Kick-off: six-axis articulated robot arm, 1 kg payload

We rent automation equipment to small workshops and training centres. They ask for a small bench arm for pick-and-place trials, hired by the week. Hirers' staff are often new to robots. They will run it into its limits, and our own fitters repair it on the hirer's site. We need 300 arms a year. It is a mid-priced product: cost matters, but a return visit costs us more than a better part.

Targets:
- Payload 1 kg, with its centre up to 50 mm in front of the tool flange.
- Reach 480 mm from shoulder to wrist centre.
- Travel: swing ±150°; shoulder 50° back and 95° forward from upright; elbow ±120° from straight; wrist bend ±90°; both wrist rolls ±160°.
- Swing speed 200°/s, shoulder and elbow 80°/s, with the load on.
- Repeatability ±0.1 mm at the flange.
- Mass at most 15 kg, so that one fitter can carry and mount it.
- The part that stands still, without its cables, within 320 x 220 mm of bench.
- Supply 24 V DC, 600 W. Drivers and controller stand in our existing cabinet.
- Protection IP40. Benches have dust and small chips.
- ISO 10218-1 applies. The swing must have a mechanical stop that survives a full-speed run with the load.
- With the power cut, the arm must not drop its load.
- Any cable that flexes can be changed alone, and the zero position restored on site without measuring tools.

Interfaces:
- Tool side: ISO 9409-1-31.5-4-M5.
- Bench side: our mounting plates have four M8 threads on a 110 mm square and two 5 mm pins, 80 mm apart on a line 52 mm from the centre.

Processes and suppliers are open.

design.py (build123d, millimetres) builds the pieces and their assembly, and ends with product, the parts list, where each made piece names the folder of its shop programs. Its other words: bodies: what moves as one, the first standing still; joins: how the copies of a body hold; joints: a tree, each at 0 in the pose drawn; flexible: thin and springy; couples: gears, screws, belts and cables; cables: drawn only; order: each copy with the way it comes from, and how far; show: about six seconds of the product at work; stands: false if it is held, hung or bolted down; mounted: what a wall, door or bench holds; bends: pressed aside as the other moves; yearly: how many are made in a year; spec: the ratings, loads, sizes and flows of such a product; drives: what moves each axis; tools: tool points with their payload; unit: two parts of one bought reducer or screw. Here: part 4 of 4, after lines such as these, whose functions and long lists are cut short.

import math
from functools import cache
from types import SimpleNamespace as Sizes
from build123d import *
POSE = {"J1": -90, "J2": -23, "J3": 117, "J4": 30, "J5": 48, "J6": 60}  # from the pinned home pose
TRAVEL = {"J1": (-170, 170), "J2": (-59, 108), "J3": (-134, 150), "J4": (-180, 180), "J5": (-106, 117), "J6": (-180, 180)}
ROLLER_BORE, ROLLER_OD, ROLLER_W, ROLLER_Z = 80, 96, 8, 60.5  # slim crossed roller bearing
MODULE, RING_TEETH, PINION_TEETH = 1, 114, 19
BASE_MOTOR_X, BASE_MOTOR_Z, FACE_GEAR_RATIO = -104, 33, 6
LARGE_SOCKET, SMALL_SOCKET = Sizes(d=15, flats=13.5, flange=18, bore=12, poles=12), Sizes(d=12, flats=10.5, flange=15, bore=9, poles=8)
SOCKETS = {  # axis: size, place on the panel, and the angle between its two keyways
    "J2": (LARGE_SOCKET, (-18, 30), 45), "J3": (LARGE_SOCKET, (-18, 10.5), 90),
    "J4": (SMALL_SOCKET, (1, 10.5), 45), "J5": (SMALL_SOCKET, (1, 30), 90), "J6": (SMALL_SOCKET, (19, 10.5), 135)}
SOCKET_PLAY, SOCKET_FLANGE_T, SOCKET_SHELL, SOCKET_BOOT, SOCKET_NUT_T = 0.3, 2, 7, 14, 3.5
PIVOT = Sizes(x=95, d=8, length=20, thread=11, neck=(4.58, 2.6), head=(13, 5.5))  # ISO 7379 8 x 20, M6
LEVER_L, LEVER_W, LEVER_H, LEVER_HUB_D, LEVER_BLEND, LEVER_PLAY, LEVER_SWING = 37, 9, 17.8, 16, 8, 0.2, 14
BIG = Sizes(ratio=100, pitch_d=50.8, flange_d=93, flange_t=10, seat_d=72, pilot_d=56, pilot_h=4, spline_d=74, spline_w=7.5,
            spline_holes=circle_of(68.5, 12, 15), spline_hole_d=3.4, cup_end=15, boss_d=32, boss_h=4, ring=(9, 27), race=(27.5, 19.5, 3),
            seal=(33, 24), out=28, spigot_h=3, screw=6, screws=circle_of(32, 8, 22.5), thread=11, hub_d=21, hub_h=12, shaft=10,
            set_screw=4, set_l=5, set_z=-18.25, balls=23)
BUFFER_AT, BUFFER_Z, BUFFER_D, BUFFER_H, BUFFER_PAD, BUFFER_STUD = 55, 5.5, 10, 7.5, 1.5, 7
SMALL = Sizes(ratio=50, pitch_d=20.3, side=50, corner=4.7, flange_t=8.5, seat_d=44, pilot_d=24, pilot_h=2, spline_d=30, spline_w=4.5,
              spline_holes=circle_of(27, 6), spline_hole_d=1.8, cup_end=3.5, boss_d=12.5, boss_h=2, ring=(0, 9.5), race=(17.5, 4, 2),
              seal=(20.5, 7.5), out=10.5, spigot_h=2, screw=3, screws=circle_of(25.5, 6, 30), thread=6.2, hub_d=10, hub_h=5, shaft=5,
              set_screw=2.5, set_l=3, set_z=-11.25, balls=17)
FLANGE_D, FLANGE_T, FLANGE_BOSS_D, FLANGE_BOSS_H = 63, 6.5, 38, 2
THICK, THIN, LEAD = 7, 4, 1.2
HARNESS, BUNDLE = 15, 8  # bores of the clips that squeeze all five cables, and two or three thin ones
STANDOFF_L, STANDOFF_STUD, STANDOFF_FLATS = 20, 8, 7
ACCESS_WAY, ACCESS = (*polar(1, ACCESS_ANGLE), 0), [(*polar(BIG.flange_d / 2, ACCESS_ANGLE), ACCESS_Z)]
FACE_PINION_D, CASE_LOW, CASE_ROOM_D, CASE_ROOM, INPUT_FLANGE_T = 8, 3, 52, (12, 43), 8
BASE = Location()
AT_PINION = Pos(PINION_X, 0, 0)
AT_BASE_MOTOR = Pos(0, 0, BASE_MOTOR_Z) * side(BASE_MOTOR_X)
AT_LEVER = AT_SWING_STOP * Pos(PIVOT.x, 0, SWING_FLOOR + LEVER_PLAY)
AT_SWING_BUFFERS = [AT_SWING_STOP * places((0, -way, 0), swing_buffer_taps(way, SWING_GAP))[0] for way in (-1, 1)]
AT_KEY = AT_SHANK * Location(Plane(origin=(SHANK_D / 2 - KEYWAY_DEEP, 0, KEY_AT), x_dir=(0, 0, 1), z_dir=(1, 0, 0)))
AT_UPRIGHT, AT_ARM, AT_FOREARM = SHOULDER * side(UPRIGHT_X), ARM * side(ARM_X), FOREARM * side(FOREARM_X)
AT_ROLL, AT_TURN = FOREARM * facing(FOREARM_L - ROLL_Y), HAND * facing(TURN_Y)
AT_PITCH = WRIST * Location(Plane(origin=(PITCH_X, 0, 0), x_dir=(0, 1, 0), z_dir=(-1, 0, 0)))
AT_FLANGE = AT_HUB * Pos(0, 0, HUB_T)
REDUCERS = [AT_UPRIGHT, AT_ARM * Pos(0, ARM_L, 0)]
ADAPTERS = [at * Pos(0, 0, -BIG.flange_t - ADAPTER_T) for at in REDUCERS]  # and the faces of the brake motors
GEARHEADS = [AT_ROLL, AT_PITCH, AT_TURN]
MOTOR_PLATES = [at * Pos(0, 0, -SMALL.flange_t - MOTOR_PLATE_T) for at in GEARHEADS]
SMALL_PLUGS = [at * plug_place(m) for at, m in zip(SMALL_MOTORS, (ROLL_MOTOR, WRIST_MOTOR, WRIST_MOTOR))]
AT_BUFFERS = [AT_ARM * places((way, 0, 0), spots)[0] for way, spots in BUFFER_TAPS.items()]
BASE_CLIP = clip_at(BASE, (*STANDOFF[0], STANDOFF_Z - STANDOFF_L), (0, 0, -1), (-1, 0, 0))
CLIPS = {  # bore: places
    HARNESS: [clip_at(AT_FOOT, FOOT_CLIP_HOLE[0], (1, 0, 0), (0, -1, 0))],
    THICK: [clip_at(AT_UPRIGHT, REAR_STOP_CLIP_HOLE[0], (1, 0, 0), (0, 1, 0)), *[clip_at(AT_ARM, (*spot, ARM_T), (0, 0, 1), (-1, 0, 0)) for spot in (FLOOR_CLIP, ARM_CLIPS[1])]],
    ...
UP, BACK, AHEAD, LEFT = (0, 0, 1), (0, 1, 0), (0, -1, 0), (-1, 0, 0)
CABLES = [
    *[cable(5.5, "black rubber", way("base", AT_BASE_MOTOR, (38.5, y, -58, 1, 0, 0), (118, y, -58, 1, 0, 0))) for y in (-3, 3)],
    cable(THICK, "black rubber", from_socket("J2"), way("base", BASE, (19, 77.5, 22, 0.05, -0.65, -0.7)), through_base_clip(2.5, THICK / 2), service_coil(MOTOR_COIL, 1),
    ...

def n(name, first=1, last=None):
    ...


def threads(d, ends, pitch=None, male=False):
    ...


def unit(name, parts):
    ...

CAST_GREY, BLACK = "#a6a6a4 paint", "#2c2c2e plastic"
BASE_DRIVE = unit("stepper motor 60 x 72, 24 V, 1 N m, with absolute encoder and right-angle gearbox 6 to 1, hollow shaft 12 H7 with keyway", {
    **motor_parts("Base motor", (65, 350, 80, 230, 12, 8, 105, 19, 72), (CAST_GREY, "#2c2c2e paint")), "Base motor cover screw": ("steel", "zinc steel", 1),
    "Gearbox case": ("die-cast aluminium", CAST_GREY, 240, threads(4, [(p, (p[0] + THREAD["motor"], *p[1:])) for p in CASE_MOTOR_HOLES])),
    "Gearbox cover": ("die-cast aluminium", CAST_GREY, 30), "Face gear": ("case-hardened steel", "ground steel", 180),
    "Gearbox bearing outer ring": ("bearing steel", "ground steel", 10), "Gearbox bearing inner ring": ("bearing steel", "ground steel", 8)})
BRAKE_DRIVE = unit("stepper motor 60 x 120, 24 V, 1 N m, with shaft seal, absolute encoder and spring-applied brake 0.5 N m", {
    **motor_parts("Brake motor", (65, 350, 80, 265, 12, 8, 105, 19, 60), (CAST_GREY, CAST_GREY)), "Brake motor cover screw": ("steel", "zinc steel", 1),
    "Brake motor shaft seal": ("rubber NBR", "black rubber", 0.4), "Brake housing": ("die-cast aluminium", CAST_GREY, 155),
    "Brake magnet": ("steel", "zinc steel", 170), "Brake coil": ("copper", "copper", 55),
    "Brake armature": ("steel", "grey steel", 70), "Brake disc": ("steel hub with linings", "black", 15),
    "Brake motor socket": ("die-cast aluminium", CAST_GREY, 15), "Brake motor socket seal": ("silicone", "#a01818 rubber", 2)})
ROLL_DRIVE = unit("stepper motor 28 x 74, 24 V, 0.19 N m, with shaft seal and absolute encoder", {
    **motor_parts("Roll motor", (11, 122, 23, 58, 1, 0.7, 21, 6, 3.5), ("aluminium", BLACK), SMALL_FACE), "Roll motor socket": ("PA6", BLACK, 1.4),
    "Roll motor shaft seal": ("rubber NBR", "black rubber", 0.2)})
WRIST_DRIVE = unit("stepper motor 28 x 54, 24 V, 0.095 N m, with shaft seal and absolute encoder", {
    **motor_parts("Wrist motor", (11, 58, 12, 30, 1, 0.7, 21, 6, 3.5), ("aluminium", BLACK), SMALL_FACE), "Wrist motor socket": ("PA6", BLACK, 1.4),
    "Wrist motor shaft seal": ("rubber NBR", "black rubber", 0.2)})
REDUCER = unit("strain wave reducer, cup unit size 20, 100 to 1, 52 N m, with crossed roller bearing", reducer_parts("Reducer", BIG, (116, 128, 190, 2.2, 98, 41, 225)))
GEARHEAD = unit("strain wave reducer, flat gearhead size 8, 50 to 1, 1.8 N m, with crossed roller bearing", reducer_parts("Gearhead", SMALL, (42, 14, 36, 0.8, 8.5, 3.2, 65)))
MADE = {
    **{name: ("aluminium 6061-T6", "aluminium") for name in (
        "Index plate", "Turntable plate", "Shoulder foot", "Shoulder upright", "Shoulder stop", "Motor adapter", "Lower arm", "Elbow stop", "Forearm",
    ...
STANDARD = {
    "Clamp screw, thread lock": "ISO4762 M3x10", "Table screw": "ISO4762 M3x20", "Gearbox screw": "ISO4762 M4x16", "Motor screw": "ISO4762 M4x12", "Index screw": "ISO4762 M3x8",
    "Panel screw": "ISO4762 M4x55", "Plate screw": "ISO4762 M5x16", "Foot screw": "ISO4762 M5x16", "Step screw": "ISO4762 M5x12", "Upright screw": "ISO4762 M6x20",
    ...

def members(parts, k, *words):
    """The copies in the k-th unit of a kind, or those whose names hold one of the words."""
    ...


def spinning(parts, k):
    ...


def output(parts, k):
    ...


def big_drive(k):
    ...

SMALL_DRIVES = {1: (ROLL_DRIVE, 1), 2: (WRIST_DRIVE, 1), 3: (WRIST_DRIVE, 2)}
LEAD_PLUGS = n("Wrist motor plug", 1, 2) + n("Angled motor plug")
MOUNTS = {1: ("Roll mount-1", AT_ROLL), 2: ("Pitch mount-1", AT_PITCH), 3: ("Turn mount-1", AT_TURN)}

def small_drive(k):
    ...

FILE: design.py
def axis_of(frame, local=UP):
    return [round(v, 6) for v in (frame * Pos(local)).position - frame.position]


def hinge(name, on, moves, frame, local=UP):
    joint = {"name": name, "type": "hinge", "on": on, "moves": moves, "at": [round(v, 4) for v in frame.position], "axis": axis_of(frame, local)}
    return {**joint, "range": [end - POSE[name] for end in TRAVEL[name]]} if name in TRAVEL else joint


def put(what, frame, local, travel):
    return {"put": [what] if isinstance(what, str) else what, "from": axis_of(frame, local), "travel": travel}


DOWN, RIGHT = (0, 0, -1), (1, 0, 0)


def cam_with_screw(kind, k, frame, local):
    return {"group": f"{kind} cam {k}", "steps": [{"put": n(f"{kind} wave generator", k)}, put(n(f"{kind} set screw", k), frame, local, 20)]}


def fit_big_drive(k):
    """Motor, adapter and wave generator are joined on the bench, where the brake is released to turn the set screw to the access hole."""
    at = REDUCERS[k - 1]
    return [cam_with_screw("Reducer", k, at, ACCESS_WAY),
            {"group": f"motor {k + 1}", "steps": [{"put": n("Motor adapter", k)}, put(n("Adapter O-ring", k), at, UP, 20), put(n("Motor O-ring", k), at, DOWN, 20),
                                                  put(members(BRAKE_DRIVE, k), at, DOWN, 35), put(n("Motor screw", 4 * k + 1, 4 * k + 4), at, DOWN, 130),
                                                  put(f"@Reducer cam {k}", at, UP, 30), put(n("Access plug screw", k), at, ACCESS_WAY, 15)]},
            put([c for c in members(REDUCER, k) if "wave generator" not in c], at, DOWN, 45), put(f"@motor {k + 1}", at, DOWN, 30),
            {"put": n("Reducer screw", 10 * k - 9, 10 * k - 8), "path": [axis_of(at, (0, 0, -45)), axis_of(at, (30, 0, 0))]},  # in under the motor's socket
            put(n("Reducer screw", 10 * k - 7, 10 * k), at, DOWN, 45)]


def fit_small_drive(k, *pins):
    """The motor's face goes on its plate with flange sealant."""
    at = GEARHEADS[k - 1]
    cam = n("Gearhead wave generator", k)
    return [{"group": f"motor {k + 3}", "steps": [{"put": members(*SMALL_DRIVES[k])}, put(cam, at, UP, 20), put(n("Gearhead set screw", k), at, RIGHT, 20),
                                                  put(n("Motor plate", k), at, UP, 20), put(n("Small motor screw", 4 * k - 3, 4 * k), at, UP, 20), put(n("Gearhead O-ring", k), at, UP, 20)]},
            {"group": f"drive {k + 3}", "steps": [{"put": [MOUNTS[k][0]]}, *pins, put([c for c in members(GEARHEAD, k) if c not in cam], at, DOWN, 20), put(f"@motor {k + 3}", at, DOWN, 25),
                                                  put(n("Gearhead screw", 4 * k - 3, 4 * k), at, DOWN, 80)]}]


def fit_clip(name, k, frame, screw):
    return [put(n(name, k), frame, UP, 20), put(n("Clip screw", screw), frame, UP, 20)]


product = {
    "name": "Six-axis articulated robot arm, 1 kg",
    "yearly": 300,
    "pieces": {
        **{name: {"folder": name.lower().replace(" ", "_"), "material": material, "finish": finish} for name, (material, finish) in MADE.items()},
        **{name: {"bought": size, "finish": "black rubber" if "ORING" in size else "blackened steel" if "4026" in size else "ground steel" if "2338" in size else "zinc steel"} for name, size in STANDARD.items()},
        **BASE_DRIVE, **BRAKE_DRIVE, **ROLL_DRIVE, **WRIST_DRIVE, **REDUCER, **GEARHEAD,
        **unit("crossed roller bearing 80 x 96 x 8, split outer ring, 11.3 kN, sealed on both sides and greased for life", {
            "Table bearing outer ring": ("bearing steel", "ground steel", 55), "Table bearing inner ring": ("bearing steel", "ground steel", 60),
            "Table bearing seal": ("rubber NBR", "black rubber", 0.8)}),
        **unit("parallel key DIN6885 A 4 x 4 x 20, steel C45", {"Pinion key": ("steel C45", "bright steel", 2.4)}),
        **unit("shoulder screw 8 x 20, M6, ISO 7379, 12.9", {
            "Lever shoulder screw": ("alloy steel 12.9", "blackened steel", 15.1, threads(6, [((0, 0, -PIVOT.neck[1]), (0, 0, -PIVOT.thread))], male=True))}),
        **unit("urethane stop buffer 16 x 16, 95 Shore A, on an M4 stud", {
            "Swing buffer stud": ("steel", "zinc steel", 1.4, threads(4, [((0, 0, 0), (0, 0, -BUFFER_STUD))], male=True)), "Swing buffer pad": ("rubber", "black rubber", 3.6)}),
        **unit("male-female hexagon standoff M4 x 20 + 8, 7 across flats, brass", {"Clip standoff": ("brass", "brass", 7.2, {"threads": [
            *threads(4, [((0, 0, 0), (0, 0, -STANDOFF_STUD))], male=True)["threads"], *threads(4, [((0, 0, STANDOFF_L), (0, 0, STANDOFF_L - STANDOFF_STUD))])["threads"]]})}),
        **unit("keyed cable plug with latch, 8 pole, 24 V, 2 A, straight", {"Wrist motor plug": ("PA6", BLACK, 1)}),
        **unit("keyed cable plug with latch, 8 pole, 24 V, 2 A, angled", {"Angled motor plug": ("PA6", BLACK, 1.4)}),
        **unit("rotary shaft seal 114 x 122 x 4, NBR, slim section moulded to order", {"Table seal": ("rubber NBR", "black rubber", 9)}),
        **unit("urethane stop buffer 10 x 7.5 on an M4 stud", {
            "Buffer stud": ("stainless steel", "stainless steel", 3, threads(4, [((0, 0, 0), (0, 0, -BUFFER_STUD))], male=True)), "Buffer pad": ("rubber", "black rubber", 0.3)}),
        **unit("keyed cable plug, hybrid 12 pole, 24 V, 5 A, angled", {"Brake motor plug": ("PA6", BLACK, 12)}),
        **{f"{axis} panel socket": {"bought": f"push-pull panel socket M{s.d} x 1, {s.poles} pins, 5 A, keyways {key} degrees apart, with moulded cable boot", "material": "brass", "finish": "nickel",
                                    "grams": s.d, **threads(s.d, [((0, 0, 0), (0, 0, SOCKET_SHELL))], 1, male=True)} for axis, (s, spot, key) in SOCKETS.items()},
        **{name: {"bought": f"slotted ring nut M{s.d} x 1 for a panel socket", "material": "brass", "finish": "nickel", "grams": 2, **threads(s.d, [((0, 0, 0), (0, 0, SOCKET_NUT_T))], 1)}
           for name, s in (("Large socket nut", LARGE_SOCKET), ("Small socket nut", SMALL_SOCKET))},
        **unit("slit cable grommet for a 16 mm hole and a 4 mm cable, EPDM", {"Grommet": ("rubber EPDM", "black rubber", 1.7)}),
        **{name: {"bought": f"nylon P-clip {d} mm, 10 wide, M4, black", "material": "pa6", "finish": "black plastic", "grams": 0.4 + d / 20, "flexible": True}
           for name, d in (("Harness clip", HARNESS), ("Motor cable clip", THICK), ("Bundle clip", BUNDLE), ("Wrist cable clip", THIN))},
    },
    "bodies": {
        "base": ["Base housing-1"],
        "J1 pinion": ["Pinion-1", "Pinion key-1", "Pinion screw-1", "Face gear-1", *n("Gearbox bearing inner ring", 1, 2)],
        "swing lever": ["Swing lever-1", "Lever shoulder screw-1"],
        "J1 rotor": spinning(BASE_DRIVE, 1),
        "turret": ["Ring gear-1", "Table bearing outer ring-1", *n("Table bearing seal", 1, 2), "Table-1", *n("Table screw", 1, 12), "Gear dowel-1", "Cable liner-1",
                   "Turntable plate-1", "Swing pin-1", "Swing pin screw-1", *n("Plate screw", 1, 6), *n("Dowel", 1, 8),
                   "Shoulder foot-1", *n("Foot screw", 1, 2), *n("Step screw", 1, 2), "Shoulder upright-1", *n("Upright screw", 1, 4), "Shoulder stop-1",
                   *n("Shoulder stop screw", 1, 2), *big_drive(1), "Harness clip-1", "Motor cable clip-1", *n("Clip screw", 1, 2)],
        "lower arm": ["Lower arm-1", *output(REDUCER, 1), *n("Output screw", 1, 8), *n("Buffer stud", 1, 2), *n("Buffer pad", 1, 2), "Elbow stop-1", "Stop post-1",
                      *n("Elbow stop screw", 1, 2), "Stop post screw-1", *big_drive(2), *n("Motor cable clip", 2, 3), "Bundle clip-1", *n("Clip screw", 3, 5)],
        "forearm": ["Forearm-1", *output(REDUCER, 2), *n("Output screw", 9, 16), *small_drive(1), *n("Bundle clip", 2, 3), *n("Clip screw", 6, 7), "Grommet-1"],
        "wrist": ["Wrist plate-1", *output(GEARHEAD, 1), *n("Wrist screw", 1, 6), *small_drive(2), "Bundle clip-4", "Clip screw-8"],
        "hand": ["Hand plate-1", *output(GEARHEAD, 2), *n("Wrist screw", 7, 12), *small_drive(3), "Wrist cable clip-1", "Clip screw-9"],
        "flange": ["Flange hub-1", *output(GEARHEAD, 3), *n("Hub screw", 1, 6), "Tool flange-1", "Flange dowel-1", *n("Flange screw", 1, 4)],
        **{f"J{k + 1} rotor": spinning(BRAKE_DRIVE, k) + spinning(REDUCER, k) + n("Reducer set screw", k) for k in (1, 2)},
        **{f"J{k + 3} rotor": spinning(*SMALL_DRIVES[k]) + spinning(GEARHEAD, k) + n("Gearhead set screw", k) for k in (1, 2, 3)},
    },
    "joins": [
        ["Table seal-1", "Base housing-1", "press"], ["Index post-1", "Index plate-1", "press"], ["Flange dowel-1", "Tool flange-1", "press"],
        ["Gear dowel-1", "Ring gear-1", "press"], *[[dowel, "Base housing-1", "press"] for dowel in n("Index dowel", 1, 2) + n("Swing stop dowel", 1, 2)],
        *[[dowel, piece, "press"] for dowel, piece in zip(n("Dowel", 1, 8), ["Table-1"] * 2 + ["Turntable plate-1"] * 2 + ["Shoulder upright-1"] * 4)],
        *[[dowel, piece, "press"] for dowel, piece in zip(n("Mount dowel", 1, 6), ["Roll mount-1"] * 2 + ["Wrist plate-1"] * 2 + ["Hand plate-1"] * 2)],
        *[[f"Brake motor plug-{k}", f"Brake motor socket-{k}", "snap"] for k in (1, 2)],
        *[[plug, socket, "snap"] for plug, socket in zip(LEAD_PLUGS, n("Roll motor socket") + n("Wrist motor socket", 1, 2))],
    ],
    "joints": [
        hinge("J1", "base", "turret", Pos(0, 0, ROLLER_Z)), hinge("J2", "turret", "lower arm", REDUCERS[0]), hinge("J3", "lower arm", "forearm", REDUCERS[1]),
        hinge("J4", "forearm", "wrist", AT_ROLL, DOWN), hinge("J5", "wrist", "hand", AT_PITCH, DOWN), hinge("J6", "hand", "flange", AT_TURN, DOWN),
        hinge("J1 pinion", "base", "J1 pinion", AT_PINION * Pos(0, 0, CASE_ROOM[1])), hinge("J1 rotor", "base", "J1 rotor", AT_BASE_MOTOR),
        hinge("J2 rotor", "turret", "J2 rotor", ADAPTERS[0]), hinge("J3 rotor", "lower arm", "J3 rotor", ADAPTERS[1]),
        *[hinge(f"J{k} rotor", on, f"J{k} rotor", at, DOWN) for k, on, at in zip((4, 5, 6), ("forearm", "wrist", "hand"), MOTOR_PLATES)],
        {**hinge("swing lever", "base", "swing lever", AT_LEVER), "range": [-LEVER_SWING, LEVER_SWING]},
    ],
    "bends": [[pad, "Swing lever-1"] for pad in n("Swing buffer pad", 1, 2)],
    "couples": [
        {"follows": "J1 pinion", "drive": "J1", "ratio": -RING_TEETH / PINION_TEETH, "between": ["Pinion-1", "Ring gear-1"]},
        {"follows": "J1 rotor", "drive": "J1 pinion", "ratio": FACE_GEAR_RATIO, "between": ["Base motor rotor-1", "Face gear-1"], "unit": True},
        *[{"follows": f"J{k + 1} rotor", "drive": f"J{k + 1}", "ratio": -BIG.ratio, "between": [f"Reducer wave generator-{k}", f"Reducer flexspline-{k}"], "unit": True} for k in (1, 2)],
        *[{"follows": f"J{k + 3} rotor", "drive": f"J{k + 3}", "ratio": -SMALL.ratio, "between": [f"Gearhead wave generator-{k}", f"Gearhead flexspline-{k}"], "unit": True} for k in (1, 2, 3)],
    ],
    # Rated is what the gearing bears, peak what the motor gives through it. Speeds are for 1,500 r/min, where a stepper has about half its torque
    # J1's driver is limited to 1,200 r/min, or 200 degrees a second, which is what its stop is sized for.
    # J4's motor could give 6.6 N m, so its driver is set to half current.
    # Load limits of the wrist: 1 kg, with its centre at most 50 out from the flange. The controller is given the load's mass and centre, sums the moment on J4 and J5
    # from weight, swing and acceleration, and slows the whole move until it stays under 1.4 N m at up to 180 degrees a second of that axis (where the motor gives 1.65),
    # or under the gearhead's 1.8 N m at up to 90 (where it gives 2.5). With the arm stretched out that holds J1 to 195 degrees a second with 1 kg at the flange's face,
    # and to 125 with its centre 50 out; J1's full speed is for the empty hand, or for 1 kg at the flange within 530 of the swing axis.
    "drives": [
        {"joint": "J1", "by": ["Base motor stator-1", "Base motor rotor-1"], "rated": 24, "peak": 28, "speed": 200},
        *[{"joint": f"J{k + 1}", "by": [f"Brake motor stator-{k}", f"Brake motor rotor-{k}"], "rated": 52, "peak": 70, "speed": 90, "brake": True} for k in (1, 2)],
        {"joint": "J4", "by": ["Roll motor stator-1", "Roll motor rotor-1"], "rated": 1.8, "peak": 3.3, "speed": 180},
        *[{"joint": f"J{k + 4}", "by": [f"Wrist motor stator-{k}", f"Wrist motor rotor-{k}"], "rated": 1.8, "peak": 3.3, "speed": 180} for k in (1, 2)],
    ],
    "tools": [{"on": "Tool flange-1", "at": [round(v, 3) for v in (AT_FLANGE * Pos(0, 0, FLANGE_T)).position], "payload_kg": 1}],
    "cables": CABLES,
    "order": [
        {"put": ["Base housing-1"]}, put(n("Index dowel", 1, 2) + n("Swing stop dowel", 1, 2), BASE, UP, 25), put("Clip standoff-1", BASE, DOWN, 15),
        {"group": "pinion", "steps": [{"put": ["Pinion-1"]}, put("Pinion key-1", AT_KEY, UP, 10)]},
        {"group": "base drive", "steps": [{"put": members(BASE_DRIVE, 1)}, put(n("Motor screw", 1, 4), BASE, LEFT, 80), put("@pinion", BASE, UP, 45), put("Pinion screw-1", BASE, DOWN, 30)]},
        put("@base drive", BASE, DOWN, 75), put(n("Gearbox screw", 1, 2), BASE, DOWN, 60),
        {"group": "ring", "steps": [{"put": ["Ring gear-1"]}, put("Gear dowel-1", BASE, UP, 15),
                                    put(["Table bearing outer ring-1", "Table bearing inner ring-1", *n("Table bearing seal", 1, 2)], BASE, UP, 30)]},
        # The ring gear is lowered into mesh in plain sight, and teeth and cavity get 20 g of lithium EP2 grease, which the table's seal and the bearing's keep in for life.
        put("@ring", BASE, UP, 30), put("Bearing clamp-1", BASE, UP, 20), put(n("Clamp screw, thread lock", 1, 12), BASE, UP, 20), put("Table seal-1", BASE, UP, 20),
        # The table's screws get 0.8 N m, crosswise: they clamp the bearing across a gap, and more would twist the ring gear's teeth out of line.
        # With the table screwed on, the gearbox is slid in to 0.04 of play at the tightest tooth, and its two screws are tightened.
        put("Table-1", BASE, UP, 20), put(n("Table screw", 1, 12), BASE, UP, 30), put("Cable liner-1", BASE, UP, 60),
        {"group": "index", "steps": [{"put": ["Index plate-1"]}, put("Index post-1", BASE, UP, 10)]}, put("@index", BASE, UP, 25), put(n("Index screw", 1, 2), BASE, UP, 20),
        put("Swing stop-1", BASE, UP, 20), put(n("Swing stop screw", 1, 2), BASE, UP, 40),
        *[{"put": n("Swing buffer stud", k) + n("Swing buffer pad", k), "path": [axis_of(at, (0, 0, BUFFER_STUD + 0.5)), [0, 0, 20]]} for k, at in enumerate(AT_SWING_BUFFERS, 1)],
        put("Swing lever-1", BASE, UP, 25), put("Lever shoulder screw-1", BASE, DOWN, 35),
        {"group": "plate", "steps": [{"put": ["Turntable plate-1"]}, put("Swing pin-1", BASE, DOWN, 15), put("Swing pin screw-1", BASE, UP, 15), put(n("Dowel", 3, 4), BASE, UP, 15)]},
        put(n("Dowel", 1, 2), BASE, UP, 15), put("@plate", BASE, UP, 20), put(n("Plate screw", 1, 6), BASE, UP, 25),
        {"group": "bracket", "steps": [{"put": ["Shoulder upright-1"]}, put(n("Dowel", 5, 6), BASE, DOWN, 15), put(n("Dowel", 7, 8), BASE, BACK, 15), put("Shoulder foot-1", BASE, DOWN, 15),
                                       put(n("Upright screw", 1, 4), BASE, DOWN, 30), put("Shoulder stop-1", BASE, BACK, 15), put(n("Shoulder stop screw", 1, 2), BASE, BACK, 40)]},
        put("@bracket", BASE, UP, 20), put(n("Foot screw", 1, 2) + n("Step screw", 1, 2), BASE, UP, 120), *fit_big_drive(1),
        put("Lower arm-1", AT_ARM, UP, 20), put(n("Output screw", 1, 8), AT_ARM, UP, 40),
        *[put(n("Buffer stud", k) + n("Buffer pad", k), at, UP, 12) for k, at in enumerate(AT_BUFFERS, 1)],
        put("Stop post-1", AT_ARM, UP, 20), put("Stop post screw-1", AT_ARM, UP, 50), *fit_big_drive(2),
        put("Forearm-1", AT_FOREARM, UP, 20), put(n("Output screw", 9, 16), AT_FOREARM, UP, 40),
        *fit_small_drive(1, put(n("Mount dowel", 1, 2), AT_FOREARM, UP, 12)), put("@drive 4", AT_FOREARM, DOWN, 15), put(n("Mount screw", 1, 2), AT_FOREARM, UP, 25),
        put("Wrist plate-1", AT_ROLL, UP, 15), put(n("Wrist screw", 1, 6), AT_ROLL, UP, 20), put(n("Mount dowel", 3, 4), AT_PITCH, DOWN, 12),
        *fit_small_drive(2), put("@drive 5", AT_PITCH, DOWN, 15), put(n("Mount screw", 3, 4), AT_PITCH, DOWN, 20),

        put("Hand plate-1", AT_PITCH, UP, 15), put(n("Wrist screw", 7, 12), AT_PITCH, UP, 20), put(n("Mount dowel", 5, 6), AT_TURN, UP, 12),
        *fit_small_drive(3), put("@drive 6", AT_TURN, UP, 90), put(n("Mount screw", 5, 6), AT_TURN, UP, 20),
        put("Flange hub-1", AT_TURN, UP, 15), put(n("Hub screw", 1, 6), AT_TURN, UP, 20),
        {"group": "flange", "steps": [{"put": ["Tool flange-1"]}, put("Flange dowel-1", AT_TURN, DOWN, 15)]}, put("@flange", AT_TURN, UP, 15), put(n("Flange screw", 1, 4), AT_TURN, UP, 20),
        # The harness: each cable comes with its socket at one end and its motor's plug at the other, and can be changed alone. The plugs are fed up through
        # the table before the panel is screwed on; the stop block and the clips then close over the cables, from the base outward.
        {"group": "panel", "steps": [{"put": ["Socket panel-1"]}, put([f"{axis} panel socket-1" for axis in SOCKETS], BASE, AHEAD, 20),
                                     put(n("Large socket nut", 1, 2) + n("Small socket nut", 1, 3), BASE, BACK, 20)]},
        put("Socket hood-1", BASE, BACK, 15), put("@panel", BASE, BACK, 30), put(n("Panel screw", 1, 4), BASE, BACK, 60), *fit_clip("Harness clip", 2, BASE_CLIP, 10),
        *fit_clip("Harness clip", 1, CLIPS[HARNESS][0], 1), *fit_clip("Motor cable clip", 1, CLIPS[THICK][0], 2), put("Brake motor plug-1", REDUCERS[0], RIGHT, 20),
        put("Elbow stop-1", AT_ARM, UP, 20), put(n("Elbow stop screw", 1, 2), AT_ARM, UP, 50),
        *fit_clip("Motor cable clip", 2, AT_ARM, 3), *fit_clip("Motor cable clip", 3, AT_ARM, 4), put("Brake motor plug-2", REDUCERS[1], RIGHT, 20),
        *fit_clip("Bundle clip", 1, AT_ARM, 5), *fit_clip("Bundle clip", 2, AT_FOREARM, 6), *fit_clip("Bundle clip", 3, AT_FOREARM, 7), put("Grommet-1", AT_FOREARM, UP, 12),
        *fit_clip("Bundle clip", 4, CLIPS[BUNDLE][3], 8), *fit_clip("Wrist cable clip", 1, CLIPS[THIN][0], 9),
        *[put(plug, at, RIGHT, 10) for plug, at in zip(LEAD_PLUGS, SMALL_PLUGS)],
    ],
    "show": [
        {"move": {"J1": -50, "J2": 50, "J3": -10, "J4": -30, "J5": -22}, "seconds": 1.2},
        {"move": {"J2": 72, "J3": -8, "J5": -46}, "seconds": 0.6},
        {"move": {"J2": 40, "J3": -25, "J5": 3}, "seconds": 0.6},
        {"move": {"J1": 125, "J6": -185}, "seconds": 1.4},
        {"move": {"J2": 72, "J3": -8, "J5": -46}, "seconds": 0.6},
        {"move": {"J2": 30, "J3": -55, "J4": -120, "J5": 20}, "seconds": 0.8},
        {"move": {"J1": 0, "J2": 0, "J3": 0, "J4": 0, "J5": 0, "J6": 0}, "seconds": 1.3},
    ],
    "stands": False,
    "mounted": ["Base housing-1"],  # by the user's four M8 screws and two pins
    "spec": {"grams": 13500, "volts": 24, "watts": 600, "ip": 40, "mates": [["Tool flange-1", "PCD 31.5"], ["Base housing-1", "holes 110"]]},
}
